**Product**
A rotary servo actuator: motor, holding brake and absolute position encoder in one closed unit with a flange output.

**Who needs it**
- Builders of robot axes, swivel drives and indexing tables, who buy from a specialist drive maker's dealers.
- Dealers must be able to change the encoder or brake without taking the output side apart.

**What it must do**
- 100 Nm continuously, 250 Nm peak, 588°/s, endless rotation both ways.
- Carry 40 kg at 250 mm from the axis.
- Bear 4,150 N along the axis, or 413 Nm of tilt.
- Hold 100 Nm with the power off.
- Know its position over many turns after a power cut.
- Free play at the output: 3 arcmin at most.

**What it must fit**
- Machine side: pilot 110 h7, flange 145 mm across, eight 5.5 mm holes on a 135 mm circle.
- Output side: 80 h7 outside, 40 H7 recess 12 mm deep, 6 H7 dowel hole and eleven M6 threads on a 63 mm circle. The threads stand at ±22.5, ±45, ±90, ±135, ±157.5 and 180° from the dowel hole.
- Output face 29 mm in front of the mounting face.
- Servo controller in a cabinet, 560 V DC link. Two M23 connectors, power and signal, with adjustable cable direction.

**Limits**
- Length 260 mm; 130 mm across behind the flange. On the connector side, a machine wall may stand 110 mm from the centre line.
- Mass 9 kg.
- IP64, no fan or coolant.

**Business**
- 400 a year.
- A premium product: precision and long life come before price, but waste is not excused.
- The maker machines, cuts gears, grinds, assembles and tests. Suppliers cover castings, forgings, mouldings, sheet metal, printed parts, heat treatment, coatings, windings and electronics.

## Design

**What the brief loads**

A 40 kg payload at 250 mm makes 40 × 9.81 × 0.25 = 98 Nm, so the payload and the continuous rating are the same case. The gears are sized at 250 Nm, the output bearings at 413 Nm of tilt. At 588°/s the output turns at 98 rpm. A compact motor that runs at 6,000 rpm therefore wants a reduction near 61.

**Getting 250 Nm into 130 mm**

| Choice | Size at the brief's limits | Result |
|---|---|---|
| Direct drive | The 25 mm stack gives 5.4 Nm; 250 Nm needs 250/5.4 × 25 = 1,157 mm | Too long |
| One planetary stage | 61:1 with a 12-tooth sun needs 720 ring teeth, 360 mm at module 0.5 | Too wide |
| Two stages in line, both rings fixed | 7 × 10 = 70:1, so 6,860 rpm at the motor; about 14 mm longer | Longer, and too fast with these teeth |
| **First stage nested in the output carrier, its ring turning with the output** | 1 + 6 × (1 + 9) = 61:1 | Chosen |
| Output bearings face to face | In the same room, load centres about 12 mm apart | Too little against tilt |
| **Output bearings back to back** | About 57 mm apart | Chosen |
| Brake at the output | Must hold 100 Nm itself | Too large |
| **Brake on the rotor** | 100/61 = 1.6 Nm | Chosen |

From the output back, the order is gearhead, motor, connectors, brake, encoder. The total is 243 mm.

**Two stages in one carrier**

The input stage has 12, 48 and 108 teeth at module 0.5; the output stage has 18, 45 and 108 at module 0.8. Each has three planets.

At 250 Nm the pinion takes 250/61 = 4.1 Nm before losses. The input carrier passes on 41 Nm and the fixed ring reacts 6 × 41 = 246 Nm. Each output tooth mesh sees 41/(3 × 0.0072) = 1.9 kN, and each output pin twice that. The output pins are therefore held at both ends. The input pins carry 0.9 kN and can be overhung: at the carrier they bend with 32 × 910 × 5.6/(π × 7³) = 151 MPa, where case-hardened 16MnCr5 bears about 250 MPa at a press fit's edge.

The pinion's neck is 5.2 mm thick, so that the hob can run out. At the motor's 5.4 Nm it sees 16 × 5,400/(π × 5.2³) = 196 MPa in torsion; its fatigue, with the notch where the teeth begin, is still to be worked out.

**Holding the tilt**

Two slim taper roller bearings, 69.85 × 98.425 mm, stand on either side of the fixed ring's teeth. The planets reach the ring through windows in the carrier, so the bearing spacing costs little length. Tilt loads each bearing with 413/0.057 = 7.2 kN. An M68 × 1 nut sets the preload.

Sixteen M4 screws clamp gear cover, ring gear and front housing. At an estimated 5 kN each and a friction of 0.12 they hold 16 × 5,000 × 0.12 × 0.05275 = 506 Nm, against 246 Nm. Dowels only clock the joints; spigots centre them.

**Torque along the axis**

| Case | Needed | Available |
|---|---|---|
| Continuous | 100 Nm | 2.2 × 61 × 0.82 = 110 Nm |
| Peak | 250 Nm | 5.4 × 61 × 0.85 = 280 Nm |
| Brake, hot | 100 Nm | 2.2 × 61 = 134 Nm |

The efficiencies are assumptions. A 22 mm stack gives 2.0 Nm continuously and 4.8 Nm at peak, and 4.8 × 61 × 0.85 = 249 Nm is 1 Nm short, with nothing spare for heavier losses. The stack is therefore 25 mm long. With the same ampere-turns it gives 25/22 as much, 2.27 and 5.45 Nm, of which I count on 2.2 and 5.4. Fewer turns at more current keep the 6,000 rpm on the 560 V link.

The rotor runs in two 6002 bearings. The rear one is clamped by the brake's pilot, the front one is loaded by a wave washer.

**Backlash, shared out**

Each output mesh has 0.006 mm of play, each input mesh 0.020 mm and each needle bearing 0.006 mm. At the output this makes about 1.9 arcmin from the second stage and 1.0 from the first. The input planets get the larger share because the motor's bearings centre the pinion, which needs room to find its place among them.

Suns and planets are hobbed before hardening. I don't count on tooth grinding, so the hob must cut them thinner by their growth in the quench. The scatter of that growth can add 0.7 arcmin, so the hardened gears are rolled against a master and matched in sets. Pins and bores at the ends of their bands would add 0.007 mm to each needle bearing, 1.4 arcmin in all, so they are matched too. Both rings are broached in steel that is already quenched and tempered, so no later quench pulls them out of round.

**Materials and processes**

At 400 a year nearly everything is cut from bar or tube, without casting tools.

| Pieces | Material | Process |
|---|---|---|
| Front housing | C45 | turned, drilled, slotted, nickel-plated |
| Lock nut | C45 | turned, threaded, blackened |
| Ring gear, input ring | 42CrMo4, 32 HRC | turned from tube, broached, seats ground |
| Output carrier | 42CrMo4 | turned, windows milled, seats ground |
| Input carrier | 42CrMo4 | turned, reamed, broached |
| Planets, output sun, pinion | 16MnCr5 | turned, hobbed, case-hardened, seats or bores ground |
| Planet pins | 16MnCr5 | turned, case-hardened, ground |
| Motor shaft, rotor core | 42CrMo4 | turned, milled, ground |
| Gear cover | 7075 | turned, drilled; bears the gear screws' heads |
| Stator housing, connector ring, brake housing | 6061 | turned, drilled, milled where needed, painted |
| Encoder cap | 6061 | turned, anodised |
| Cable guide | PA12 | printed from powder |
| Connection board | FR4 | etched and drilled |

Turning puts the registers of each housing on one axis. Steel in front suits the gear screws, which have only 5 mm of thread below the pilot. Aluminium behind saves mass and carries the motor's heat.

**Bought parts**

These include the stator, magnets, brake, encoder, bearings, seals, M23 receptacles, plugs and fasteners. The 82 × 100 mm output seal is made to order.

**Wires that unplug**

No wire crosses a joint that moves in operation. A ring-shaped board joins the twelve coils, and its header stands in a window of the connector ring's wall, where it is plugged in from the brake's side. Phases, winding sensor, brake and encoder all have keyed plugs, so each housing comes away after unplugging. A printed guide holds the encoder cable away from the brake's armature.

**Assembly and service**

1. Build the carrier with output planets, input ring and input stage.
2. Join ring gear and front housing, lower the carrier in, fit the rear bearing cone and set the nut.
3. Add the gear cover, then the stator housing with its stator and board.
4. Wire the connector ring on the bench, press the rotor into its bearing and fit the brake body. Guide this group into the stator.
5. Plug in the leads, shim and clamp the brake's hub, and close its housing.
6. Fit the encoder and cap, fill with oil and test.

The encoder lies behind four M3 screws. The brake can be reached once the encoder and four M4 screws are out. The gear room stays shut.

**Check against the brief**

| Target | Verdict |
|---|---|
| 100 Nm continuous, 40 kg at 250 mm, no fan | To be tested, at full speed too; 110 Nm by the sum, a tenth spare, but from the motor's stall torque, and winding heat is unproven |
| 250 Nm peak | Met at the assumed efficiency, to be tested: 5.4 × 61 × 0.85 = 280 Nm, a tenth spare for heavier losses; the controller limits the current to what 250 Nm takes |
| 588°/s, endless | Met: 6,000/61 = 98.4 rpm, 590°/s |
| 4,150 N; 413 Nm tilt | To be tested, with the bearing supplier's ratings |
| Hold 100 Nm unpowered | Met on rating: 134 Nm with the brake hot, 1.3 times the rated load |
| Position after a power cut | Not shown: each output turn takes 61 of the multiturn encoder's turns, and its count must be had from the supplier; for endless rotation the controller must also store each overflow |
| 3 arcmin | Missed at worst: 2.9 as drawn, about 3.6 with quench scatter, about 5 if pins and bores also went unmatched; sets are rolled and matched, and a unit that still tests over 3 is rebuilt |
| Machine and output interfaces | Met as drawn, 29 mm between faces |
| 560 V link, M23 connectors | Met by the parts chosen, whose elbows swivel to set the cable's direction; insulation to be tested |
| 260 mm long | Met: 243 mm |
| 130 mm across; wall at 110 mm on the connector side | Met: 115 mm body, pad corners 63 mm from the centre line; connectors reach 97 mm with the protective cap |
| 9 kg | Met by estimate: about 8.2 kg, over my own budget of 7.35 kg |
| IP64 | To be tested; O-rings at six housing joints and both ports, lip seal at the output |
| Encoder and brake service | Met; a new encoder must be aligned, and a new brake's gap shimmed |
| 400 a year, premium cost | Processes suit the volume; not costed, and the life of gears and bearings is not yet calculated |

Three trade-offs remain. The brake doesn't hold the peak torque, so a hanging load needs its own margin. If the load can fall on someone, about 1.3 times the rated load is usual, which takes 1.3 × 100/61 = 2.13 Nm at the rotor. A 1.8 Nm brake, 21 mm long, would hold only 110 Nm, 1.1 times. The brake is therefore 26 mm long and bought to hold 2.2 Nm at 100 °C, for about 0.1 kg more with its longer housing. The encoder sits on the rotor and can't see gear backlash. The pinion's flanks are the hardest-worked surface, at an estimated 1,570 MPa at peak, or 1,570 × √(5.4/4.8) = 1,665 MPa if the motor is used to the full, still to be proven by a life test. Case-hardened flanks bear only about 1,500 MPa endlessly, so the buyer must first say how many peaks to expect; if the flanks' life falls short of that, the input gears must be wider.

design.py (build123d, millimetres) builds the pieces and their assembly, and ends with product, the parts list, where each made piece names the folder of its shop programs. Its other words: bodies: what moves as one, the first standing still; joins: how the copies of a body hold; joints: a tree, each at 0 in the pose drawn; couples: gears, screws, belts and cables; cables: drawn only; order: each copy with the way it comes from, and how far; show: about six seconds of the product at work; stands: false if it is held, hung or bolted down; mounted: what a wall, door or bench holds; planet: wheels on a carrier; yearly: how many are made in a year; spec: the ratings, loads, sizes and flows of such a product; drives: what moves each axis; tools: tool points with their payload; tolerances: datums, sizes and fits that matter, by piece. Part 1 of 4:

FILE: design.py
"""Rotary servo actuator, frame size 025, 61:1, with flange output, holding brake and multiturn encoder.
It stands on its encoder cap with the output up; the connectors are at +x."""
import math

from build123d import *


# ---------------------------------------------------------------- fits and fasteners
SLIP = 0.03  # off a spigot that slides into its register
EASY_SLIP = 0.08  # off a large one in aluminium
PRESS = 0.03  # on a shaft that is pressed in
HEAVY_PRESS = 0.05  # on a large one
PIN_PRESS, LIGHT_PRESS = 0.024, 0.016  # on the smallest, whose hubs must stay under their yield
PIN_SEAT_BAND = [0, 0.006]  # under and over the pressed seats of the planets' pins
BEARING_PRESS, CLOSE_SLIP = 0.01, 0.01  # k5 and g6
PILOT_UNDER, OUTPUT_UNDER, RECESS_OVER = 0.03, 0.015, 0.012  # to the middle of h7, h7 and H7, once the bearing's cup has swelled the pilot
SHRINK, SWELL = 0.09, 0.07  # off the aluminium seat that is heated for the stator, and what the spigot round it grows by
EDGE, LEAD = 0.3, 0.6  # a broken edge, a lead-in chamfer
PITCH = {2.5: 0.45, 3: 0.5, 4: 0.7, 5: 0.8, 6: 1, 8: 1, 10: 1}
CAP_HEAD = {2.5: (4.5, 2), 3: (5.5, 2.5), 4: (7, 3)}  # ISO 4762: head diameter, key
CLEAR = {3: 3.4, 4: 4.5}
COUNTERBORE = 7.5  # for M4 heads
DRILL_POINT, JIG_DRILL_POINT, RUN_OUT = 140, 118, 0.6  # a blind hole is drilled that much deeper than it is finished
CORD, GROOVE_W, GROOVE_DEPTH = 1.5, 2, 1.15  # O-rings and their grooves
CLOCK_D, CLOCK_L = 3, 8  # the dowel that clocks each housing on the next
CLOCK_DEPTH = CLOCK_L / 2 + 0.5
CLOCK_FREE_D = CLOCK_D + 0.1  # the hole for its free end beside a close spigot, which alone centres the joint
CLIP_T, CLIP_SLOT = 1, 1.1  # retaining rings up to 19 mm

# ---------------------------------------------------------------- heights of the housings, from the floor up
CAP_H, CAP_SUNK = 47, 1
BRAKE_HOUSING_H, CONNECTOR_RING_H, STATOR_HOUSING_H, COVER_H, RING_BODY_H, FRONT_H = 47.5, 30.5, 29, 25, 28, 31
Z_BRAKE_HOUSING = CAP_H - CAP_SUNK
Z_CONNECTOR_RING = Z_BRAKE_HOUSING + BRAKE_HOUSING_H
Z_STATOR_HOUSING = Z_CONNECTOR_RING + CONNECTOR_RING_H
Z_COVER = Z_STATOR_HOUSING + STATOR_HOUSING_H
Z_RING_GEAR = Z_COVER + COVER_H
Z_FRONT = Z_RING_GEAR + RING_BODY_H
Z_FACE = Z_FRONT + FRONT_H + 6
BODY_D, NECK_D = 110, 97

# ---------------------------------------------------------------- gearing
# The input ring turns with the output, so the ratio is 1 + 108/18 x (1 + 108/12) = 61.
PLANETS, PRESSURE_ANGLE = 3, 20
OUT_MODULE, OUT_SUN_Z, OUT_PLANET_Z, OUT_RING_Z, OUT_WIDTH = 0.8, 18, 45, 108, 18
IN_MODULE, IN_SUN_Z, IN_PLANET_Z, IN_RING_Z, IN_WIDTH, IN_SHIFT = 0.5, 12, 48, 108, 10, 0.5
THINNING = 0.003  # off every tooth but the input planets'
IN_PLANET_THINNING = 0.017  # leaves room for the pinion, which the motor's bearings centre
NEEDLE_PLAY = 0.006  # off each planet's pin; pins and planets are matched in sets
RING_ROOT = 0.35  # radius in the roots of both rings, in modules
RING_ADDENDUM = 0.8  # short, so that the rings' tips stay out of the planets' root fillets
OUT_ORBIT = OUT_MODULE * (OUT_SUN_Z + OUT_PLANET_Z) / 2
IN_ORBIT = IN_MODULE * (IN_SUN_Z + IN_PLANET_Z) / 2
OUT_RATIO = 1 + OUT_RING_Z / OUT_SUN_Z
RATIO = 1 + (OUT_RATIO - 1) * (1 + IN_RING_Z / IN_SUN_Z)
OUT_PLANET_RATIO = -OUT_RING_Z / OUT_PLANET_Z
IN_PLANET_RATIO = -(OUT_RATIO - 1) * IN_RING_Z / IN_PLANET_Z
PLANET_ANGLES = [k * 360 / PLANETS for k in range(PLANETS)]
END_PLAY = 0.1  # at each side of a planet
OUTPUT_ANGLE = 235  # where the output's dowel hole stands

# ---------------------------------------------------------------- bought bearings and seals
TAPER_BORE, TAPER_OD, TAPER_T, TAPER_CUP = 69.85, 98.425, 13.5, 9.5  # LL713049 / LL713010
CUP_SEAT_D = TAPER_OD - HEAVY_PRESS
TAPER_RACE_D, TAPER_ANGLE, TAPER_ROLLERS, TAPER_ROLLER_D, TAPER_ROLLER_L = 90.4, 16, 36, 4.8, 8
ROTOR_BEARING = (15, 32, 9, 20.4)  # 6002, clearance C3: bore, outside, width, inner ring
SUN_BEARING = (10, 19, 5, 12.9)  # 6800
OUT_NEEDLES = (10, 13, 16, 16)  # K 10 x 13 x 16: pin, bore, length, needles
IN_NEEDLES = (8, 11, 10, 12)  # K 8 x 11 x 10
OUT_WASHER, IN_WASHER, BRAKE_SHIM = (10, 16, 1.5), (8, 14, 0.5), (12, 18, 0.5)  # DIN 988
OUT_SEAL, IN_SEAL = (82, 100, 7), (14, 24, 7)  # the output's is made to order
SEAL_MARKS, SEAL_MARK_R, SEAL_RINGS = 18, 47, [(88.8, 89.6), (95.2, 96.4)]
WAVE_OD, WAVE_ID, WAVE_T, WAVE_HIGH = 31.6, 26.4, 0.4, 1.6  # 3.0 high when free: 50 N
SHAFT_CLIPS = {10: (9.6, 3.3, 1.8, 1.5, 2.4), 15: (14.3, 3.6, 2.2, 1.7, 3.3)}  # groove, lug, width, hole, gap
SNAP_RING_GROOVE, SNAP_RING_W, SNAP_RING_GAP = 19.6, 1.75, 6.5  # SB 19: without lugs, which would rub on the sun bearing's inner ring
KEY_B, KEY_L, KEY_SHAFT_DEPTH, KEY_HUB_DEPTH = 4, 8, 2.5, 1.8  # DIN 6885
KEYWAY_B = KEY_B - PRESS  # P9

# Turned outlines are rows (diameter, height) or (diameter, height, chamfer), from the bottom up.

# ---------------------------------------------------------------- front housing
FLANGE_D, FLANGE_T, PILOT_D, PILOT_TOP, NOSE_D, NOSE_FOOT = 145, 8, 110 - PILOT_UNDER, 18, 105, 22.5  # pilot 110 h7
PILOT_RELIEF_D, PILOT_RELIEF_W = 109.6, 2
MOUNT_PCD, MOUNT_HOLES, MOUNT_HOLE_D = 135, 8, 5.5
GEAR_SCREWS, GEAR_SCREW_R, GEAR_SCREW_L, GEAR_SCREW_THREAD = 16, 52.75, 35, 6.1
GEAR_SCREW_ANGLES = [(k + 0.5) * 360 / GEAR_SCREWS for k in range(GEAR_SCREWS)]
GEAR_DOWEL_D, GEAR_DOWEL_L, GEAR_DOWEL_ANGLES = 4, 10, (0, 180)
GEAR_DOWEL_DEPTH = GEAR_DOWEL_L / 2 + 0.5
GEAR_SLOT_W, GEAR_SLOT_L = GEAR_DOWEL_D + 0.05, GEAR_DOWEL_D + 0.4  # radial slots, whose flanks key the ring gear's dowels while its spigot centres it
SEAL_SEAT = FRONT_H - OUT_SEAL[2]
FRONT_OUTSIDE = [(FLANGE_D, 0, 0.5), (FLANGE_D, FLANGE_T, 0.5), (PILOT_D, FLANGE_T), (PILOT_D, PILOT_TOP), (NOSE_D, NOSE_FOOT), (NOSE_D, FRONT_H, 1.3)]
FRONT_INSIDE = [(CUP_SEAT_D, 0, LEAD), (CUP_SEAT_D, SEAL_SEAT, EDGE), (OUT_SEAL[1], SEAL_SEAT), (OUT_SEAL[1], FRONT_H, 0.5)]

# ---------------------------------------------------------------- fixed ring gear
RING_BODY_D, RING_TEETH_FROM, RING_TEETH_TO, RING_GROOVE, RING_CLOCK_ANGLE = 114, 15.5, 36.5, 31, 90
RING_SPIGOT_D = CUP_SEAT_D - SLIP
RING_TIP_D = OUT_MODULE * (OUT_RING_Z - 2 * RING_ADDENDUM)
RING_SCREW_HOLE, BAND_CLOCK_DEPTH = 4.3, 2.8
RING_CLOCK_DEPTH = CLOCK_L + 0.6 - BAND_CLOCK_DEPTH
RING_OUTSIDE = [(RING_BODY_D, 0, 0.5), (RING_BODY_D, RING_BODY_H, EDGE), (RING_SPIGOT_D, RING_BODY_H), (RING_SPIGOT_D, RING_TEETH_TO, LEAD)]
RING_INSIDE = [(CUP_SEAT_D, 0, LEAD), (CUP_SEAT_D, RING_TEETH_FROM), (RING_TIP_D, RING_TEETH_FROM, 1), (RING_TIP_D, RING_TEETH_TO, 1)]
Z_FRONT_CUP, Z_REAR_CUP = Z_RING_GEAR + RING_TEETH_TO, Z_RING_GEAR + RING_TEETH_FROM
Z_OUT_PLANET = (Z_FRONT_CUP + Z_REAR_CUP - OUT_WIDTH) / 2

# ---------------------------------------------------------------- output carrier and lock nut
NUT_D, NUT_H, NUT_THREAD, NUT_PITCH = 84, 8, 68, 1
NUT_PIN_D, NUT_PIN_DEPTH, NUT_PIN_R, NUT_PIN_ANGLES = 4, 4, 38, (45, 135, 225, 315)  # for a face spanner
NUT_LOCK_Z, NUT_LOCK_ANGLES = 3.2, (0, 180)  # set screws whose brass tips bear on the thread
SET_SCREW_BRASS_D = 3  # thread, major diameter
SET_SCREW_BRASS_L = 6  # length with the tip
SET_SCREW_BRASS_PITCH = 0.5  # thread pitch, coarse
SET_SCREW_BRASS_KEY = 1.5  # hexagon socket, across flats
SET_SCREW_BRASS_SOCKET = 1.8  # socket depth
SET_SCREW_BRASS_TIP = 1.4  # tip diameter
SET_SCREW_BRASS_OUT = 0.7  # how far the tip stands out
SET_SCREW_BRASS_IN = 0.8  # how deep the tip sits in the screw
NUT_OUTSIDE = [(NUT_D, 0, 0.5), (NUT_D, NUT_H, 0.5)]
NUT_INSIDE = [(NUT_THREAD, 0, EDGE), (NUT_THREAD, NUT_H, EDGE)]
Z_CARRIER = Z_REAR_CUP - TAPER_T - NUT_H
CARRIER_H = Z_FACE - Z_CARRIER
OUTPUT_D, OUTPUT_L, RECESS_D, RECESS_DEPTH = 80 - OUTPUT_UNDER, 5.5, 40 + RECESS_OVER, 12  # ISO 9409-1 style: 80 h7, 40 H7
OUTPUT_PCD, OUTPUT_THREAD, OUTPUT_THREAD_DEPTH, OUTPUT_DOWEL_D, OUTPUT_DOWEL_DEPTH = 63, 6, 12, 6, 7
OUTPUT_HOLE_ANGLES = (22.5, 45, 90, 135, 157.5, 180, 202.5, 225, 270, 315, 337.5)
PLUG_D, PLUG_OVERSIZE, PLUG_H, PLUG_WALL, PLUG_SUNK = 32, 0.1, 7, 1.2, 0.1  # DIN 443
PLUG_SEAT = CARRIER_H - RECESS_DEPTH - PLUG_SUNK - PLUG_H
CARRIER_SHOULDER = Z_FRONT_CUP + TAPER_T - Z_CARRIER
RELIEF_D, RELIEF_FROM, RELIEF_W = 66.4, 6.5, 2  # behind the nut's thread
HUB_BORE, HUB_DEPTH, SUN_SHOULDER_D, SUN_CLIP_LAND = 62, 14, 17, 1.2
HUB_MOUTH_D, HUB_SEAT_FROM = 62.3, 7.5  # the input ring slides in this far before it grips
WINDOW_W, WINDOW_R, WINDOW_END = 41, 4.2, 4.2
WASHER_RECESS_D, WASHER_SUNK = 16.2, 0.5  # in each face of an output planet, which carries its washers into the window
WINDOW_H = OUT_WIDTH + 2 * (OUT_WASHER[2] - WASHER_SUNK + END_PLAY)
WINDOW_Z = Z_OUT_PLANET + OUT_WIDTH / 2 - Z_CARRIER
SUN_SEAT = WINDOW_Z + WINDOW_H / 2 + SUN_CLIP_LAND + CLIP_SLOT
CONE_SEAT_D = TAPER_BORE + PRESS
# A planet's pin steps down from its rear seat over the raceway to its front seat, so that the raceway passes freely
OUT_PIN_L, OUT_PIN_REAR_D, OUT_PIN_FRONT_D, OUT_PIN_TIP_D, OUT_PIN_TIP_L, OUT_PIN_STEP_L, OUT_PIN_THREAD = 38, 10.5, 9.5, 7.5, 2.5, 1, (5, 6)
RACE_FROM, RACE_TO = WINDOW_Z - WINDOW_H / 2 - HUB_DEPTH, WINDOW_Z + WINDOW_H / 2 - HUB_DEPTH
OUT_PIN_OUTSIDE = [(OUT_PIN_REAR_D + LIGHT_PRESS, 0, EDGE), (OUT_PIN_REAR_D + LIGHT_PRESS, RACE_FROM - OUT_PIN_STEP_L), (OUT_NEEDLES[0] - NEEDLE_PLAY, RACE_FROM), (OUT_NEEDLES[0] - NEEDLE_PLAY, RACE_TO),
                   (OUT_PIN_FRONT_D + LIGHT_PRESS, RACE_TO + OUT_PIN_STEP_L), (OUT_PIN_FRONT_D + LIGHT_PRESS, OUT_PIN_L - OUT_PIN_TIP_L), (OUT_PIN_TIP_D, OUT_PIN_L)]
OUT_PIN_SEATS = [[(d + 2 * EDGE, HUB_DEPTH + mouth), (d, HUB_DEPTH + mouth + OUT_PIN_STEP_L), (d, HUB_DEPTH + end)] for d, mouth, end in ((OUT_PIN_REAR_D, 0, RACE_FROM), (OUT_PIN_FRONT_D, RACE_TO, OUT_PIN_L))]
RING_PIN_D, RING_PIN_L, RING_PIN_R, RING_PIN_ANGLE, RING_PIN_OUT = 4, 16, 28.5, 60, 7.7  # the dowel that keys the input ring, shut in by the floor of its slot
RING_PIN_DEPTH = RING_PIN_L - RING_PIN_OUT
CARRIER_OUTSIDE = [(NUT_THREAD, 0, 0.8), (NUT_THREAD, RELIEF_FROM + RELIEF_W), (CONE_SEAT_D, RELIEF_FROM + RELIEF_W, 0.5), (CONE_SEAT_D, CARRIER_SHOULDER),
                   (OUT_SEAL[0], CARRIER_SHOULDER, EDGE), (OUT_SEAL[0], CARRIER_H - OUTPUT_L, 0.5), (OUTPUT_D, CARRIER_H - OUTPUT_L), (OUTPUT_D, CARRIER_H, 0.9)]
CARRIER_INSIDE = [(HUB_MOUTH_D, 0, LEAD), (HUB_MOUTH_D, HUB_SEAT_FROM - LEAD), (HUB_BORE, HUB_SEAT_FROM), (HUB_BORE, HUB_DEPTH),
                  (SUN_BEARING[1], HUB_DEPTH, LEAD), (SUN_BEARING[1], SUN_SEAT + SUN_BEARING[2]), (SUN_SHOULDER_D, SUN_SEAT + SUN_BEARING[2]),
                  (SUN_SHOULDER_D, PLUG_SEAT, EDGE), (PLUG_D, PLUG_SEAT), (PLUG_D, CARRIER_H - RECESS_DEPTH, EDGE), (RECESS_D, CARRIER_H - RECESS_DEPTH), (RECESS_D, CARRIER_H, LEAD)]

# ---------------------------------------------------------------- planets, suns and the input stage
OUT_PLANET_D = OUT_MODULE * (OUT_PLANET_Z + 2)
OUT_PLANET_OUTSIDE = [(OUT_PLANET_D, 0, 0.5), (OUT_PLANET_D, OUT_WIDTH, 0.5)]
OUT_PLANET_INSIDE = [(WASHER_RECESS_D, 0, 0.1), (WASHER_RECESS_D, WASHER_SUNK), (OUT_NEEDLES[1], WASHER_SUNK, EDGE),
                     (OUT_NEEDLES[1], OUT_WIDTH - WASHER_SUNK, EDGE), (WASHER_RECESS_D, OUT_WIDTH - WASHER_SUNK), (WASHER_RECESS_D, OUT_WIDTH, 0.1)]
IN_PLANET_D = IN_MODULE * (IN_PLANET_Z + 2 - 2 * IN_SHIFT)
IN_PLANET_OUTSIDE = [(IN_PLANET_D, 0, EDGE), (IN_PLANET_D, IN_WIDTH, EDGE)]
IN_PLANET_INSIDE = [(IN_NEEDLES[1], 0, EDGE), (IN_NEEDLES[1], IN_WIDTH, EDGE)]
IN_CARRIER_D, IN_CARRIER_T, SPLINE_D, SPLINE_BORE = 44, 7, 15, 13
Z_IN_CARRIER = Z_CARRIER + HUB_DEPTH - 1 - IN_CARRIER_T
Z_IN_PLANET = Z_IN_CARRIER - IN_WASHER[2] - END_PLAY - IN_WIDTH
IN_CARRIER_OUTSIDE = [(IN_CARRIER_D, 0, 0.5), (IN_CARRIER_D, IN_CARRIER_T, 0.5)]
IN_CARRIER_INSIDE = [(SPLINE_BORE, 0, EDGE), (SPLINE_BORE, IN_CARRIER_T, EDGE)]
IN_PIN_D, IN_PIN_SPIGOT_L, IN_PIN_HEAD_D, IN_PIN_HEAD_T = 7, 6.8, 13, 1.3
IN_PIN_L = IN_WIDTH + 2 * (IN_WASHER[2] + END_PLAY)
IN_PIN_OUTSIDE = [(IN_PIN_HEAD_D, -IN_PIN_L - IN_PIN_HEAD_T, EDGE), (IN_PIN_HEAD_D, -IN_PIN_L), (IN_NEEDLES[0] - NEEDLE_PLAY, -IN_PIN_L), (IN_NEEDLES[0] - NEEDLE_PLAY, 0),
                  (IN_PIN_D + PIN_PRESS, 0), (IN_PIN_D + PIN_PRESS, IN_PIN_SPIGOT_L, 0.5)]
SUN_D, SUN_COLLAR_D, SUN_COLLAR_L, SUN_NOSE, SUN_FOOT = OUT_MODULE * (OUT_SUN_Z + 2), 11.5, 2.9, 0.9, 0.5
SUN_JOURNAL = Z_CARRIER + SUN_SEAT - Z_IN_CARRIER
SUN_TEETH_TO = SUN_JOURNAL - SUN_COLLAR_L
SUN_H = SUN_JOURNAL + SUN_BEARING[2] + CLIP_SLOT + SUN_NOSE
SUN_OUTSIDE = [(SPLINE_D + PRESS, SUN_FOOT, 0.5), (SPLINE_D + PRESS, IN_CARRIER_T), (SUN_D, IN_CARRIER_T), (SUN_D, SUN_TEETH_TO, 0.5), (SUN_COLLAR_D, SUN_TEETH_TO),
               (SUN_COLLAR_D, SUN_JOURNAL), (SUN_BEARING[0], SUN_JOURNAL), (SUN_BEARING[0], SUN_H, EDGE)]
IN_RING_H, IN_RING_TEETH, IN_RING_CLEAR_D = 19, 11, 55.2
IN_RING_SLOT_W, IN_RING_SLOT_FROM = RING_PIN_D + 0.02, IN_RING_TEETH + 0.2
Z_IN_RING = Z_CARRIER + HUB_DEPTH - IN_RING_H
IN_RING_TIP_D = IN_MODULE * (IN_RING_Z - 2 * RING_ADDENDUM - 2 * IN_SHIFT)
IN_RING_OUTSIDE = [(HUB_BORE + HEAVY_PRESS, 0, EDGE), (HUB_BORE + HEAVY_PRESS, IN_RING_H, LEAD)]
IN_RING_INSIDE = [(IN_RING_TIP_D, 0, 0.5), (IN_RING_TIP_D, IN_RING_TEETH), (IN_RING_CLEAR_D, IN_RING_TEETH), (IN_RING_CLEAR_D, IN_RING_H, EDGE)]
# The pinion's shank is thicker than its teeth. A smooth case-hardened neck on the hob's radius joins them; the tips are topped, to stay 0.4 modules wide
PINION_D, PINION_L, PINION_SHANK_D, PINION_SHANK_L, PINION_NECK_D, PINION_BLEND_R, HOB_R = 7.4, 13, 8, 17, 5.2, 4, 9.5
PINION_OUTSIDE = [(PINION_SHANK_D + PIN_PRESS, -PINION_SHANK_L, 0.5), (PINION_SHANK_D + PIN_PRESS, 0), (PINION_D, 0), (PINION_D, PINION_L, 0.4)]
Z_PINION = Z_IN_CARRIER - 0.5 - PINION_L

# ---------------------------------------------------------------- gear cover
BAND_D, BAND_FROM, BAND_CHAMFER, COVER_SPIGOT_L, COVER_GROOVE, COVER_SCREW_SEAT = 115, 20.5, 1.5, 4.5, 26, 23
COVER_REGISTER_D, COVER_REGISTER_DEPTH, COVER_SHAFT_HOLE, COVER_SEAL_SEAT, COVER_FLOOR = 40, 2.7, 18, 4, 11.5
COVER_ROOMS = [(66, 17.5), (87, 25.5), (93, COVER_H + COVER_SPIGOT_L)]  # for the input ring, the nut and the rear cone
OIL_D, OIL_Z, OIL_ANGLE, OIL_THREAD, OIL_HOLE, OIL_PLUG_L, OIL_PLUG_SUNK = 8, 10.5, 270, 12, 20, 8, 2  # DIN 906
STATOR_SCREW_R, STATOR_SCREW_L, STATOR_SCREW_THREAD, STATOR_SCREW_SEAT = 24, 12, 8.6, 24.5
STATOR_SCREW_ANGLES = [60 * k for k in range(6)]
NECK_CLOCK_R, NECK_CLOCK_ANGLE = 26, 90
COVER_OUTSIDE = [(NECK_D, 0, EDGE), (NECK_D, BAND_FROM), (BAND_D, BAND_FROM, EDGE), (BAND_D, COVER_H, BAND_CHAMFER), (RING_SPIGOT_D, COVER_H), (RING_SPIGOT_D, COVER_H + COVER_SPIGOT_L, LEAD)]
COVER_INSIDE = [(COVER_REGISTER_D, 0, LEAD), (COVER_REGISTER_D, COVER_REGISTER_DEPTH), (COVER_SHAFT_HOLE, COVER_REGISTER_DEPTH, EDGE), (COVER_SHAFT_HOLE, COVER_SEAL_SEAT),
                (IN_SEAL[1], COVER_SEAL_SEAT), (IN_SEAL[1], COVER_FLOOR, LEAD), (COVER_ROOMS[0][0], COVER_FLOOR), COVER_ROOMS[0], (COVER_ROOMS[1][0], COVER_ROOMS[0][1]), COVER_ROOMS[1],
                (COVER_ROOMS[2][0], COVER_ROOMS[1][1]), (*COVER_ROOMS[2], EDGE)]

# ---------------------------------------------------------------- motor: 12 teeth, 8 poles
STATOR_D, STATOR_BORE, STACK, TEETH, TOOTH_W, YOKE_D, SHOE_T, SLOT_MOUTH = 88, 58, 25, 12, 7.5, 78, 2, 2
COIL_FROM, COIL_TO, COIL_T, COIL_LEAD_D, COIL_LEAD_Y, COIL_LEAD_L = 31.5, 38, 4.3, 0.9, 3.7, 3
COIL_LEAD_R = (COIL_FROM + COIL_TO) / 2
CORE_D, CORE_BORE, CORE_HOLES, CORE_HOLE_D, CORE_HOLE_R = 50, 20, 8, 6, 16.5
POLES, MAGNET_CROWN, MAGNET_EDGE, MAGNET_ARC, STAGGER, BAND_T, GLUE = 8, 3.3, 1, 42, 7.5, 0.2, 0.05
RIB_W, RIB_H, RIB_RELIEF_R, CORE_COLLAR = 1.2, 0.6, 1.6, 1  # the ribs between the magnets, and the collar between their two rows
CORE_L, CORE_SEAT_D, POCKET_R = STACK + CORE_COLLAR, CORE_BORE + PRESS, CORE_D / 2 - GLUE
RIB_RELIEF_X = math.sqrt(POCKET_R**2 - (RIB_W / 2 + RIB_RELIEF_R) ** 2)
MAGNET_ROWS = [(0, 0), (STACK / 2 + CORE_COLLAR, STAGGER)]  # height and angle
CORE_OUTSIDE = [(2 * (POCKET_R + RIB_H), 0, EDGE), (2 * (POCKET_R + RIB_H), CORE_L, EDGE)]
CORE_INSIDE = [(CORE_BORE, 0, LEAD), (CORE_BORE, CORE_L, LEAD)]
BOARD_D, BOARD_BORE, BOARD_T, BOARD_COIL_HOLE, BOARD_PIN_HOLE, BOARD_SENSOR_HOLE = 86, 59, 2, 1.1, 1.4, 4
THERMISTOR, THERMISTOR_ANGLES, THERMISTOR_LEAD_D = (3, 9, 3.5), (90, 120, 150), 0.7  # one on a coil of each phase

# ---------------------------------------------------------------- keyed plugs: width, thickness, length, and how deep they sit
PHASE_PLUG, SENSOR_PLUG, BRAKE_PLUG, ENCODER_PLUG = (15.4, 3.4, 16, 7), (6.4, 3.4, 16, 7), (7, 5, 8.5, 4), (12, 8, 10, 5)
KEY_CORNER, HEADER_WALL, HEADER_H, HEADER_R, HEADER_PIN_D, HEADER_PIN_OUT, SENSOR_STEM_L = 1.2, 0.8, 13, 38.8, 1.1, 0.6, 1.5
PHASE_ANGLE, PHASE_PITCH, SENSOR_ANGLE, SIGNAL_PITCH = 285, 6, 75, 2.5
BRAKE_PLUG_ANGLE, BRAKE_PLUG_Z, ENCODER_PLUG_ANGLE, ENCODER_PLUG_Z = -25, -10, -50, -16

# ---------------------------------------------------------------- stator housing
FLARE_FROM, STATOR_SPIGOT_D, STATOR_SPIGOT_L, STATOR_GROOVE = 7, 93, 9, -4
STATOR_SPIGOT = STATOR_SPIGOT_D - EASY_SLIP - SWELL
STATOR_PIN_D, STATOR_PIN_L, STATOR_PIN_Z, STATOR_PIN_ANGLE = 2, 5, 2.7, 180  # holds the stack when heat eases its seat
STATOR_SHOULDER, COIL_ROOM_D, STATOR_WALL_FROM, STATOR_PILOT_L, FACE_GROOVE_R = 16, 84, 21, 2.5, 43.5
COIL_RELIEF_R, COIL_RELIEF_W, COIL_RELIEF_DEPTH = 35.5, 12.7, 2  # keeps the wall 2.7 off the coils' ends
TIE_R, RING_SCREW_L, RING_SCREW_SEAT, RING_SCREW_THREAD = 50, 35, 4.2, 9.8
RING_SCREW_ANGLES, BRAKE_HOUSING_SCREW_ANGLES = (45, 135, 225, 315), (0, 90, 180, 270)
FRONT_CLOCK, REAR_CLOCK = (51.5, 157.5), (51.5, 202.5)  # radius and angle of the pins above and below the connector ring
STATOR_OUTSIDE = [(STATOR_SPIGOT, -STATOR_SPIGOT_L, LEAD), (STATOR_SPIGOT, 0), (BODY_D, 0, EDGE), (BODY_D, FLARE_FROM), (NECK_D, STATOR_HOUSING_H),
                  (COVER_REGISTER_D - SLIP, STATOR_HOUSING_H), (COVER_REGISTER_D - SLIP, STATOR_HOUSING_H + STATOR_PILOT_L, 0.5)]
STATOR_INSIDE = [(STATOR_D - SHRINK, -STATOR_SPIGOT_L, LEAD), (STATOR_D - SHRINK, STATOR_SHOULDER), (COIL_ROOM_D, STATOR_SHOULDER), (COIL_ROOM_D, STATOR_WALL_FROM),
                 (ROTOR_BEARING[1], STATOR_WALL_FROM, LEAD), (ROTOR_BEARING[1], STATOR_HOUSING_H + STATOR_PILOT_L, EDGE)]
Z_STACK = Z_STATOR_HOUSING + STATOR_SHOULDER - STACK
Z_CORE = Z_STACK - CORE_COLLAR / 2
Z_BOARD = Z_STACK - COIL_T - BOARD_T
Z_WAVE = Z_COVER + COVER_REGISTER_DEPTH - WAVE_HIGH
Z_FRONT_BEARING = Z_WAVE - ROTOR_BEARING[2]

# ---------------------------------------------------------------- connector ring
PAD_X, PAD_W, PAD_H, PAD_BLEND, PAD_CORNER = 56, 58, 26, 6.5, 0.5
PORT_Y, PORT_Z, PORT_D, PORT_FROM, PORT_SCREW_PITCH, PORT_SCREW_L, PORT_SCREW_THREAD = 15, 13, 14.5, 38, 19.8, 8, 6  # M23 flange, 25 square
RING_WALL_T, RING_HUB_D, RING_HUB_H, RING_SHAFT_HOLE, RING_BEARING_TOP = 5.5, 41, 15, 27, 13
REAR_SPIGOT_D, REAR_SPIGOT_BORE, REAR_SPIGOT_L, REAR_GROOVE = 92, 86, 5, -3.5
CABLE_HOLE_D, CABLE_HOLE_X, EARTH_R, EARTH_ANGLE, EARTH_SCREW_L = 8, 34.5, 28.2, 300, 6
HEADER_WINDOW_R, HEADER_WINDOW_W, HEADER_WINDOWS = 38, 9.6, [(PHASE_ANGLE, 13), (SENSOR_ANGLE, 6)]  # middle and half the arc; the board's sockets reach through them
LUG_T, EARTH_WASHER = 0.8, (4.3, 9, 0.5)  # DIN 137
BUSH_BORE, BUSH_HEAD_D, BUSH_HEAD_T, BUSH_PANEL, BUSH_BARB, BUSH_NOSE, BUSH_SEAT_D = 6.4, 9.5, 0.8, 3, 0.3, 1.5, 10  # in each cable hole
PORT_SLEEVE, PORT_GROOVE_R = (13, 14.4, 11), 9.75  # bore, outside and length of each port's lining; the seal under each flange
BRAKE_HOUSING_SCREW_L, BRAKE_HOUSING_SCREW_SEAT, BRAKE_HOUSING_SCREW_THREAD = 50, 5, 8.6
CONNECTOR_RING_OUTSIDE = [(REAR_SPIGOT_D - EASY_SLIP, -REAR_SPIGOT_L, LEAD), (REAR_SPIGOT_D - EASY_SLIP, 0), (BODY_D, 0, EDGE), (BODY_D, CONNECTOR_RING_H, EDGE)]
CONNECTOR_RING_INSIDE = [(REAR_SPIGOT_BORE, -REAR_SPIGOT_L, EDGE), (REAR_SPIGOT_BORE, 0), (ROTOR_BEARING[1], 0, LEAD), (ROTOR_BEARING[1], RING_BEARING_TOP), (RING_SHAFT_HOLE, RING_BEARING_TOP),
                         (RING_SHAFT_HOLE, RING_HUB_H, EDGE), (STATOR_SPIGOT_D, RING_HUB_H), (STATOR_SPIGOT_D, CONNECTOR_RING_H, LEAD)]
RING_POCKET_D = STATOR_SPIGOT_D - 1
Z_REAR_BEARING = Z_CONNECTOR_RING + RING_BEARING_TOP - ROTOR_BEARING[2]
Z_PORT = Z_CONNECTOR_RING + PORT_Z
PLATE_ANGLE, PLATE_ARC, PLATE_FROM, PLATE_H, PLATE_T = 273, 38, 1, 28, 0.2  # the rating plate

# ---------------------------------------------------------------- brake
BRAKE_D, BRAKE_H, BRAKE_BORE, BRAKE_FLANGE_D, BRAKE_FLANGE_T = 52, 26, 24, 66, 3
BRAKE_PILOT_BORE, BRAKE_PILOT_L = 27, RING_BEARING_TOP - ROTOR_BEARING[2] + 0.02  # the pilot clamps the outer ring of the rotor's rear bearing
BRAKE_SCREW_R, BRAKE_SCREW_L, BRAKE_SCREW_ANGLES = 29.5, 8, (0, 90, 180, 270)
BRAKE_GAP, ARMATURE_T, ARMATURE_SPRING_T, BRAKE_HUB_D, BRAKE_HUB_L, BRAKE_HUB_FLANGE_T = 0.2, 3.5, 0.5, 21, 12, 3
Z_BRAKE_FACE = Z_CONNECTOR_RING - BRAKE_H
BRAKE_NUT = (10, 16, 5)  # ISO 4035, fine: thread, across flats, height
BRAKE_SPANNER_D, BRAKE_SPANNER_R = 3.2, 17  # two holes, by which the hub is held while the nut is tightened
Z_BRAKE_HUB = Z_BRAKE_FACE - BRAKE_SHIM[2] - BRAKE_HUB_L  # the nut clamps hub and shim against the shaft's shoulder; the shim's thickness sets the gap

# ---------------------------------------------------------------- guide of the encoder's cable past the brake
ENCODER_CABLE_D, ENCODER_CABLE_ANGLE, ENCODER_CABLE_R = 4, 23, 27.6
GUIDE_TOP_R, GUIDE_TOP, GUIDE_L, GUIDE_LEAN, GUIDE_BORE, GUIDE_SLIT, GUIDE_SIDE = 36.2, 8.5, 29, 11.9, 4.1, 3.6, 6.6
GUIDE_WEB_X, GUIDE_WEB_Y, GUIDE_WEB_H = (33.5, 39), (-8, -4.5), 12
GUIDE_FOOT_T, GUIDE_FOOT_FROM, GUIDE_FOOT_ARC, GUIDE_PLAY, GUIDE_SCREW, GUIDE_SCREW_L = 5, -26, 18, 0.25, (38, -19), 10

# ---------------------------------------------------------------- brake housing, encoder and cap
REAR_ROUND, REAR_FLOOR, REAR_SHAFT_HOLE = 3, 9, 26
REAR_SLOT_R, REAR_SLOT, REAR_SLOT_EDGE = 27, (12, 16, 3.5), 0.5  # the encoder's plug passes through it
CAP_D, CAP_WALL, CAP_FLOOR, CAP_CHAMFER = 68, 2, 3, 0.8
CAP_FLANGE_D, CAP_FLANGE_T, CAP_GROOVE_R, CAP_SCREW_R, CAP_SCREW_L, CAP_SCREW_ANGLES = 84, 4, 35.5, 39, 8, (45, 135, 225, 315)
REAR_THREAD = 5.4  # M3, for the cap and the encoder
ENCODER_D, ENCODER_H, ENCODER_STANDOFF, ENCODER_HUB_D, ENCODER_BORE, ENCODER_WEB = 50, 32, 7, 14, 8, 6
ENCODER_PLATE_T, ENCODER_RING_D, ENCODER_RING_BORE, ENCODER_LEAF_W, ENCODER_FOOT_R = 0.2, 46, 36, 6.4, 14  # the spring plate
ENCODER_SCREW_R, ENCODER_SCREW_L, ENCODER_SCREW_ANGLES, ENCODER_CENTRE_SCREW_L = 28.2, 5, (90, 270), 12
Z_ENCODER = CAP_H - ENCODER_STANDOFF
BRAKE_HOUSING_OUTSIDE = [(BODY_D, 0), (BODY_D, BRAKE_HOUSING_H, EDGE)]
BRAKE_HOUSING_INSIDE = [(CAP_FLANGE_D, 0, EDGE), (CAP_FLANGE_D, CAP_SUNK), (REAR_SHAFT_HOLE, CAP_SUNK, EDGE), (REAR_SHAFT_HOLE, REAR_FLOOR, EDGE), (REAR_SPIGOT_D, REAR_FLOOR), (REAR_SPIGOT_D, BRAKE_HOUSING_H, LEAD)]
CAP_OUTSIDE = [(CAP_D, 0, CAP_CHAMFER), (CAP_D, CAP_H - CAP_FLANGE_T), (CAP_FLANGE_D - 0.1, CAP_H - CAP_FLANGE_T, EDGE), (CAP_FLANGE_D - 0.1, CAP_H, 0.5)]
CAP_INSIDE = [(0, 0), (0, CAP_FLOOR), (CAP_D - 2 * CAP_WALL, CAP_FLOOR), (CAP_D - 2 * CAP_WALL, CAP_H, EDGE)]

# ---------------------------------------------------------------- motor shaft
Z_SHAFT = CAP_H - 12
SHAFT_H = Z_PINION - Z_SHAFT
SHAFT_STUB_L, SHAFT_PASS_D, SHAFT_SHOULDER_D, SHAFT_COLLAR_D, SHAFT_COLLAR_L, SHAFT_END_THREAD = 13.5, 14.8, 19, 24, 3, 8
SHAFT_HUB, SHAFT_BRAKE, SHAFT_REAR, SHAFT_CORE, SHAFT_FRONT = (z - Z_SHAFT for z in (Z_BRAKE_HUB, Z_BRAKE_FACE, Z_REAR_BEARING, Z_CORE, Z_FRONT_BEARING))
SHAFT_SEAT_D, SHAFT_STUB_D, SHAFT_RELIEF_D = ROTOR_BEARING[0] + BEARING_PRESS, ENCODER_BORE - CLOSE_SLIP, 8.4
SHAFT_FRONT_SEAT_D = SHAFT_SEAT_D - 0.005  # the pinion's shank swells this seat
SHAFT_KEY = SHAFT_HUB + (RELIEF_W + BRAKE_HUB_L) / 2
SHAFT_GROOVES = [(SHAFT_RELIEF_D, SHAFT_HUB, RELIEF_W), (SHAFT_CLIPS[15][0], SHAFT_REAR - CLIP_SLOT, CLIP_SLOT)]  # behind the thread and for the circlip: diameter, lower flank, width
SHAFT_OUTSIDE = [(SHAFT_STUB_D, 0, 0.5), (SHAFT_STUB_D, SHAFT_STUB_L), (BRAKE_NUT[0], SHAFT_STUB_L, LEAD), (BRAKE_NUT[0], SHAFT_HUB + RELIEF_W),
                 (BRAKE_SHIM[0] - SLIP, SHAFT_HUB + RELIEF_W, 0.5), (BRAKE_SHIM[0] - SLIP, SHAFT_BRAKE),
                 (SHAFT_PASS_D, SHAFT_BRAKE), (SHAFT_PASS_D, SHAFT_REAR - 4), (SHAFT_SEAT_D, SHAFT_REAR - 3), (SHAFT_SEAT_D, SHAFT_REAR + ROTOR_BEARING[2]),
                 (SHAFT_SHOULDER_D, SHAFT_REAR + ROTOR_BEARING[2]), (SHAFT_SHOULDER_D, SHAFT_CORE - 2), (CORE_SEAT_D, SHAFT_CORE), (CORE_SEAT_D, SHAFT_CORE + CORE_L),
                 (SHAFT_COLLAR_D, SHAFT_CORE + CORE_L), (SHAFT_COLLAR_D, SHAFT_CORE + CORE_L + SHAFT_COLLAR_L, EDGE), (SHAFT_SHOULDER_D, SHAFT_CORE + CORE_L + SHAFT_COLLAR_L),
                 (SHAFT_SHOULDER_D, SHAFT_FRONT), (SHAFT_FRONT_SEAT_D, SHAFT_FRONT), (SHAFT_FRONT_SEAT_D, SHAFT_FRONT + ROTOR_BEARING[2]), (IN_SEAL[0], SHAFT_FRONT + ROTOR_BEARING[2] + 1.5), (IN_SEAL[0], SHAFT_H, 1)]

# ---------------------------------------------------------------- angled M23 receptacles
SOCKET_FLANGE, SOCKET_FLANGE_T, SOCKET_BASE_D, SOCKET_BASE_H, SOCKET_SWIVEL_D, SOCKET_SWIVEL_L, SOCKET_WAY = 25, 2.8, 22.6, 12, 18, 4, 15
SOCKET_NECK_D, SOCKET_AXIS, SOCKET_TOP, SOCKET_BARREL_D, SOCKET_BEND, SOCKET_SPINE_W = 23, 27, 40, 25, 13, 9
SOCKET_NOTCH_X, SOCKET_NOTCH_R, SOCKET_NOTCH_DEPTH = {"power": 11, "signal": 16}, 3, 2
SOCKET_HEEL, SOCKET_SKIRT, SOCKET_CHEEK = 37.8, 5.8, 11.9
SOCKET_FLUTE_R, SOCKET_FLUTE_TO, SOCKET_SEAM, SOCKET_SEAM_FROM, SOCKET_SEAM_Z = 3.3, 21, 0.3, 4, 25.5
SOCKET_LATCH, SOCKET_LATCH_X, SOCKET_LATCH_Y, SOCKET_LATCH_Z = (1.4, 3, 4), {"power": 14.5, "signal": 10.5}, 11, 35
SOCKET_BARREL_L = {"power": 24, "signal": 32}
SOCKET_THREAD, SOCKET_THREAD_L, SOCKET_COLLAR_D, SOCKET_COLLAR_L, SOCKET_SLEEVE_D, SOCKET_SLEEVE_SUNK, SOCKET_INSERT_D = 23, 14, 25.5, 1, 21, 7, 19  # M23 x 1
CONTACTS = {"power": (6, 5, 2), "signal": (12, 6, 1)}  # count, circle's radius, pin diameter
DUST_CAP_D, DUST_CAP_L, DUST_CAP_RIM_D, DUST_CAP_RIBS = 25.6, 21, 27, 36
DUST_CAP_NOTCH_ANGLE, DUST_CAP_NOTCH_R, DUST_CAP_EYE_ANGLE, DUST_CAP_EYE_R = -8, 2.5, 97, 2.5


# ================================================================ helpers
def polar(r, angle):
    return r * math.cos(math.radians(angle)), r * math.sin(math.radians(angle))


def circle(r, angles):
    return [polar(r, a) for a in angles]


def chamfered(rows):
    """The corners (radius, height) of a closed turned outline, with its chamfers cut."""
    points = [Vector(row[0] / 2, row[1]) for row in rows]
    corners = []
    for k, row in enumerate(rows):
        sides = (points[k - 1], points[(k + 1) % len(rows)])
        corners += [points[k] + (side - points[k]).normalized() * row[2] for side in sides] if len(row) > 2 else [points[k]]
    return [(p.X, p.Y) for p in corners]


def solid_inside(outside):
    return [(0, outside[0][1]), (0, outside[-1][1])]


def half_section(outside, inside=None):
    """The sketch that a turned piece is revolved from."""
    with BuildSketch(Plane.XZ) as section:
        Polygon(*chamfered(outside + (inside or solid_inside(outside))[::-1]), align=None)
    return section.sketch


def groove(d0, d1, z, width):
    """The sketch of a groove between two diameters, from z up."""
    return half_section([(max(d0, d1), z), (max(d0, d1), z + width)], [(min(d0, d1), z), (min(d0, d1), z + width)])


def seal_groove(spigot_d, z):
    return groove(spigot_d - 2 * GROOVE_DEPTH, spigot_d + 1, z, GROOVE_W)


def tap_drill(d):
    return round(d - PITCH[d], 2)


def drilled_depth(d, thread):
    return thread + 1.5 * PITCH[d] + 0.1


def pilot_drill(d):
    return round(d - 0.2, 1)


def point_length(d, point=DRILL_POINT):
    return d / 2 / math.tan(math.radians(point / 2))


def hole(d, depth, core=None, core_depth=None, mouth=EDGE, point=DRILL_POINT):
    """A chamfered hole from z = 0 down, which ends in the point of its drill."""
    core, core_depth = core or d, core_depth or depth
    rows = [(core, -core_depth)] + ([(core, -depth), (d, -depth)] if core != d else []) + ([(d, -mouth), (d + 2 * mouth, 0)] if mouth else [(d, 0)])
    with BuildPart() as tool:
        revolve(half_section(rows, [(0, -core_depth - point_length(core, point)), (0, 0)]), Axis.Z)
    return tool.part


def tapped(d, thread, mouth=0):
    return hole(d, thread, tap_drill(d), drilled_depth(d, thread), mouth)


def reamed(d, depth, mouth=EDGE):
    return hole(d, depth, pilot_drill(d), depth + RUN_OUT, mouth)


def from_above(z, points):
    return [Location((x, y, z)) for x, y in points]


def from_below(z, points):
    return [Location((x, y, z), (180, 0, 0)) for x, y in points]


def from_outside(r, z, angle):
    """A place on a round wall, with z pointing out of it."""
    return Rot(0, 0, angle) * Location((r, 0, z), (0, 90, 0))

def flank(module, teeth, shift, thinning, inner, outer, steps=4):
    """Polar points (radius, degrees from the tooth's middle) up an involute flank."""
    alpha = math.radians(PRESSURE_ANGLE)
    base = module * teeth / 2 * math.cos(alpha)
    half = (math.pi / 2 + 2 * shift * math.tan(alpha) - thinning / module) / teeth + math.tan(alpha) - alpha
    low, high = (math.sqrt(max(r / base, 1) ** 2 - 1) for r in (inner, outer))
    rolls = [low + (high - low) * math.sqrt(k / steps) if low == 0 else low + (high - low) * k / steps for k in range(steps + 1)]
    return [(base * math.hypot(1, t), math.degrees(half - t + math.atan(t))) for t in rolls]


def rounded_flank(module, teeth, shift, thinning, inner, outer, corner=0, steps=4):
    """Polar points up a flank, and on from its end round the corner's radius to the outer circle."""
    if not corner:
        side = flank(module, teeth, shift, thinning, inner, outer, steps)
        return side, side[-1:]
    slant = math.cos(math.radians(PRESSURE_ANGLE))
    base = module * teeth / 2 * slant
    side = flank(module, teeth, shift, thinning, inner, math.hypot(base, math.sqrt((outer - corner) ** 2 - base**2) + corner), steps)
    r, angle = flank(module, teeth, shift, thinning + 2 * corner / slant, inner, outer - corner)[-1]
    centre, start, end = (Vector(polar(*point)) for point in ((r, angle), side[-1], (outer, angle)))
    arc = [centre + (start + (end - start) * k / 4 - centre).normalized() * corner for k in range(5)]
    return side, [(p.length, math.degrees(math.atan2(p.Y, p.X))) for p in arc]


def gear_outline(module, teeth, shift, thinning, inner, outer, corner=0):
    """The sketch of an involute gear with a tooth at +x, between two radii. Cut from a ring, its rounded corners leave the ring's roots."""
    (side, arc), step = rounded_flank(module, teeth, shift, thinning, inner, outer, corner), 360 / teeth
    edges = []
    for k in range(teeth):
        up, down, up_arc, down_arc = ([polar(r, k * step + way * a) for r, a in points] for points in (side, arc) for way in (-1, 1))
        foot, heel, next_foot = (polar(inner, k * step + a) for a in (-side[0][1], side[0][1], step - side[0][1]))
        edges += [Edge.make_spline(up), Edge.make_three_point_arc(up_arc[-1], polar(outer, k * step), down_arc[-1]), Edge.make_spline(down[::-1]),
                  Edge.make_three_point_arc(heel, polar(inner, (k + 0.5) * step), next_foot)]
        if corner:
            edges += [Edge.make_three_point_arc(*up_arc[::2]), Edge.make_three_point_arc(*down_arc[::-2])]
        if side[0][0] > inner + 0.001:
            edges += [Edge.make_line(foot, up[0]), Edge.make_line(down[0], heel)]
    return Face(Wire(edges))


def spur_teeth(module, teeth, shift=0, thinning=THINNING):
    """Outer teeth, drawn a little past the blank's diameter, which trims them."""
    return gear_outline(module, teeth, shift, thinning, module * (teeth / 2 - 1.25 + shift), module * (teeth / 2 + 1.1 + shift))


OUT_RING_FORM = (OUT_MODULE, OUT_RING_Z, 0, -THINNING, RING_TIP_D / 2 - 0.1, OUT_MODULE * (OUT_RING_Z / 2 + 1.25), OUT_MODULE * RING_ROOT)
IN_RING_FORM = (IN_MODULE, IN_RING_Z, -IN_SHIFT, -THINNING, IN_RING_TIP_D / 2 - 0.1, IN_MODULE * (IN_RING_Z / 2 + 1.25 - IN_SHIFT), IN_MODULE * RING_ROOT)
SPLINE_FORM = (OUT_MODULE, OUT_SUN_Z, 0, THINNING + 0.01, SPLINE_BORE / 2 - 0.1, SPLINE_D / 2)  # tight on the sun's flanks


# ================================================================ gearhead
def make_front_housing():
    with BuildPart() as housing:
        revolve(half_section(FRONT_OUTSIDE, FRONT_INSIDE), Axis.Z)
        revolve(groove(PILOT_RELIEF_D, PILOT_D + 1, FLANGE_T, PILOT_RELIEF_W), Axis.Z, mode=Mode.SUBTRACT)
        with Locations((0, 0, FLANGE_T)):
            with PolarLocations(MOUNT_PCD / 2, MOUNT_HOLES):
                CounterSinkHole(MOUNT_HOLE_D / 2, MOUNT_HOLE_D / 2 + EDGE, FLANGE_T, 90)
        with Locations(*from_below(0, circle(GEAR_SCREW_R, GEAR_SCREW_ANGLES))):
            add(tapped(4, GEAR_SCREW_THREAD), mode=Mode.SUBTRACT)
        with BuildSketch():
            for angle in GEAR_DOWEL_ANGLES:
                with PolarLocations(GEAR_SCREW_R, 1, angle):
                    SlotOverall(GEAR_SLOT_L, GEAR_SLOT_W)
        extrude(amount=GEAR_DOWEL_DEPTH, mode=Mode.SUBTRACT)
        chamfer(housing.edges(Select.LAST).group_by(Axis.Z)[0], EDGE)
    return housing.part


def make_ring_gear():
    with BuildPart() as ring:
        revolve(half_section(RING_OUTSIDE, RING_INSIDE), Axis.Z)
        revolve(seal_groove(RING_SPIGOT_D, RING_GROOVE), Axis.Z, mode=Mode.SUBTRACT)
        with Locations(*from_above(RING_BODY_H, circle(GEAR_SCREW_R, GEAR_SCREW_ANGLES))):
            Hole(RING_SCREW_HOLE / 2)
        with Locations(*from_above(RING_BODY_H, circle(GEAR_SCREW_R, GEAR_DOWEL_ANGLES))):
            add(reamed(GEAR_DOWEL_D, GEAR_DOWEL_DEPTH, 0), mode=Mode.SUBTRACT)
        with Locations(*from_below(0, [polar(GEAR_SCREW_R, RING_CLOCK_ANGLE)])):
            add(reamed(CLOCK_D, RING_CLOCK_DEPTH), mode=Mode.SUBTRACT)
        extrude(gear_outline(*OUT_RING_FORM), RING_TEETH_TO + 1, dir=(0, 0, 1), mode=Mode.SUBTRACT)
    return ring.part


def make_output_carrier():
    with BuildPart() as carrier:
        revolve(half_section(CARRIER_OUTSIDE, CARRIER_INSIDE), Axis.Z)
        revolve(groove(RELIEF_D, NUT_THREAD + 1, RELIEF_FROM, RELIEF_W), Axis.Z, mode=Mode.SUBTRACT)
        revolve(groove(SUN_BEARING[1] - 1, SNAP_RING_GROOVE, SUN_SEAT - CLIP_SLOT, CLIP_SLOT), Axis.Z, mode=Mode.SUBTRACT)
        for angle in PLANET_ANGLES:  # a window for each planet
            with BuildSketch(Plane((*polar(WINDOW_END, angle), 0), (*polar(1, angle + 90), 0), (*polar(1, angle), 0))):
                with Locations((0, WINDOW_Z)):
                    RectangleRounded(WINDOW_W, WINDOW_H, WINDOW_R)
            extrude(amount=TAPER_BORE / 2, mode=Mode.SUBTRACT)
        with BuildPart(mode=Mode.PRIVATE) as seats:
            for rows in OUT_PIN_SEATS:
                revolve(half_section(rows), Axis.Z)
        with PolarLocations(OUT_ORBIT, PLANETS):
            add(seats.part, mode=Mode.SUBTRACT)
        with Locations(*from_below(HUB_DEPTH, [polar(RING_PIN_R, RING_PIN_ANGLE)])):
            add(reamed(RING_PIN_D, RING_PIN_DEPTH, 0), mode=Mode.SUBTRACT)
            CounterSinkHole(RING_PIN_D / 2, RING_PIN_D / 2 + EDGE, 1, JIG_DRILL_POINT)
        with Locations(*from_above(CARRIER_H, circle(OUTPUT_PCD / 2, OUTPUT_HOLE_ANGLES))):
            add(tapped(OUTPUT_THREAD, OUTPUT_THREAD_DEPTH, EDGE), mode=Mode.SUBTRACT)
        with Locations((OUTPUT_PCD / 2, 0, CARRIER_H)):
            add(reamed(OUTPUT_DOWEL_D, OUTPUT_DOWEL_DEPTH), mode=Mode.SUBTRACT)
    return carrier.part


def make_lock_nut():
    with BuildPart() as nut:
        revolve(half_section(NUT_OUTSIDE, NUT_INSIDE), Axis.Z)
        with Locations(*from_below(0, circle(NUT_PIN_R, NUT_PIN_ANGLES))):
            add(hole(NUT_PIN_D, NUT_PIN_DEPTH), mode=Mode.SUBTRACT)
        with Locations(*[from_outside(NUT_D / 2, NUT_LOCK_Z, a) for a in NUT_LOCK_ANGLES]):
            Hole(3 / 2, (NUT_D - NUT_THREAD) / 2 + 1)
    return nut.part


def make_output_planet():
    with BuildPart() as planet:
        revolve(half_section(OUT_PLANET_OUTSIDE, OUT_PLANET_INSIDE), Axis.Z)
        extrude(spur_teeth(OUT_MODULE, OUT_PLANET_Z), OUT_WIDTH, dir=(0, 0, 1), mode=Mode.INTERSECT)
    return planet.part


def make_output_pin():
    """Its tip centres washers and needles as it goes in; a thread in its rear end draws it out."""
    with BuildPart() as pin:
        revolve(half_section(OUT_PIN_OUTSIDE), Axis.Z)
        with Locations(*from_below(0, [(0, 0)])):
            add(tapped(*OUT_PIN_THREAD, EDGE), mode=Mode.SUBTRACT)
    return pin.part


def make_output_sun():
    with BuildPart() as sun:
        revolve(half_section(SUN_OUTSIDE), Axis.Z)
        revolve(groove(SHAFT_CLIPS[10][0], SUN_COLLAR_D, SUN_JOURNAL + SUN_BEARING[2], CLIP_SLOT), Axis.Z, mode=Mode.SUBTRACT)
        extrude(spur_teeth(OUT_MODULE, OUT_SUN_Z), SUN_H, dir=(0, 0, 1), mode=Mode.INTERSECT)
    return sun.part


def make_input_ring():
    with BuildPart() as ring:
        revolve(half_section(IN_RING_OUTSIDE, IN_RING_INSIDE), Axis.Z)
        with BuildSketch(Plane.YZ):  # the slot finds the carrier's dowel before the press fit grips
            side = [(IN_RING_SLOT_W / 2, IN_RING_SLOT_FROM), (IN_RING_SLOT_W / 2, IN_RING_H - LEAD), (IN_RING_SLOT_W / 2 + LEAD, IN_RING_H)]
            Polygon(*side, *[(-y, z) for y, z in side[::-1]], align=None)
        extrude(amount=HUB_BORE, mode=Mode.SUBTRACT)
        extrude(gear_outline(*IN_RING_FORM), IN_RING_H, dir=(0, 0, 1), mode=Mode.SUBTRACT)
    return ring.part


def make_input_carrier():
    with BuildPart() as carrier:
        revolve(half_section(IN_CARRIER_OUTSIDE, IN_CARRIER_INSIDE), Axis.Z)
        with Locations(*from_below(0, circle(IN_ORBIT, PLANET_ANGLES))):
            CounterSinkHole(IN_PIN_D / 2, IN_PIN_D / 2 + EDGE, IN_CARRIER_T, 90)
        extrude(gear_outline(*SPLINE_FORM), IN_CARRIER_T, dir=(0, 0, 1), mode=Mode.SUBTRACT)
    return carrier.part


def make_input_planet():
    with BuildPart() as planet:
        revolve(half_section(IN_PLANET_OUTSIDE, IN_PLANET_INSIDE), Axis.Z)
        extrude(spur_teeth(IN_MODULE, IN_PLANET_Z, -IN_SHIFT, IN_PLANET_THINNING), IN_WIDTH, dir=(0, 0, 1), mode=Mode.INTERSECT)
    return planet.part


def make_input_pin():
    with BuildPart() as pin:
        revolve(half_section(IN_PIN_OUTSIDE), Axis.Z)
    return pin.part


def make_pinion():
    with BuildPart() as pinion:
        revolve(half_section(PINION_OUTSIDE), Axis.Z)
        with BuildSketch(Plane.XZ):
            with BuildLine():
                blend = CenterArc((PINION_NECK_D / 2 + PINION_BLEND_R, 0), PINION_BLEND_R, 90, 90)
                run_out = CenterArc((PINION_NECK_D / 2 + HOB_R, 0), HOB_R, 180, 90)
                Line(run_out @ 1, blend @ 0)
            make_face()
        revolve(axis=Axis.Z, mode=Mode.SUBTRACT)
        with BuildSketch():
            Circle(PINION_D)
            add(spur_teeth(IN_MODULE, IN_SUN_Z, IN_SHIFT), mode=Mode.SUBTRACT)
        extrude(amount=PINION_L, mode=Mode.SUBTRACT)
    return pinion.part
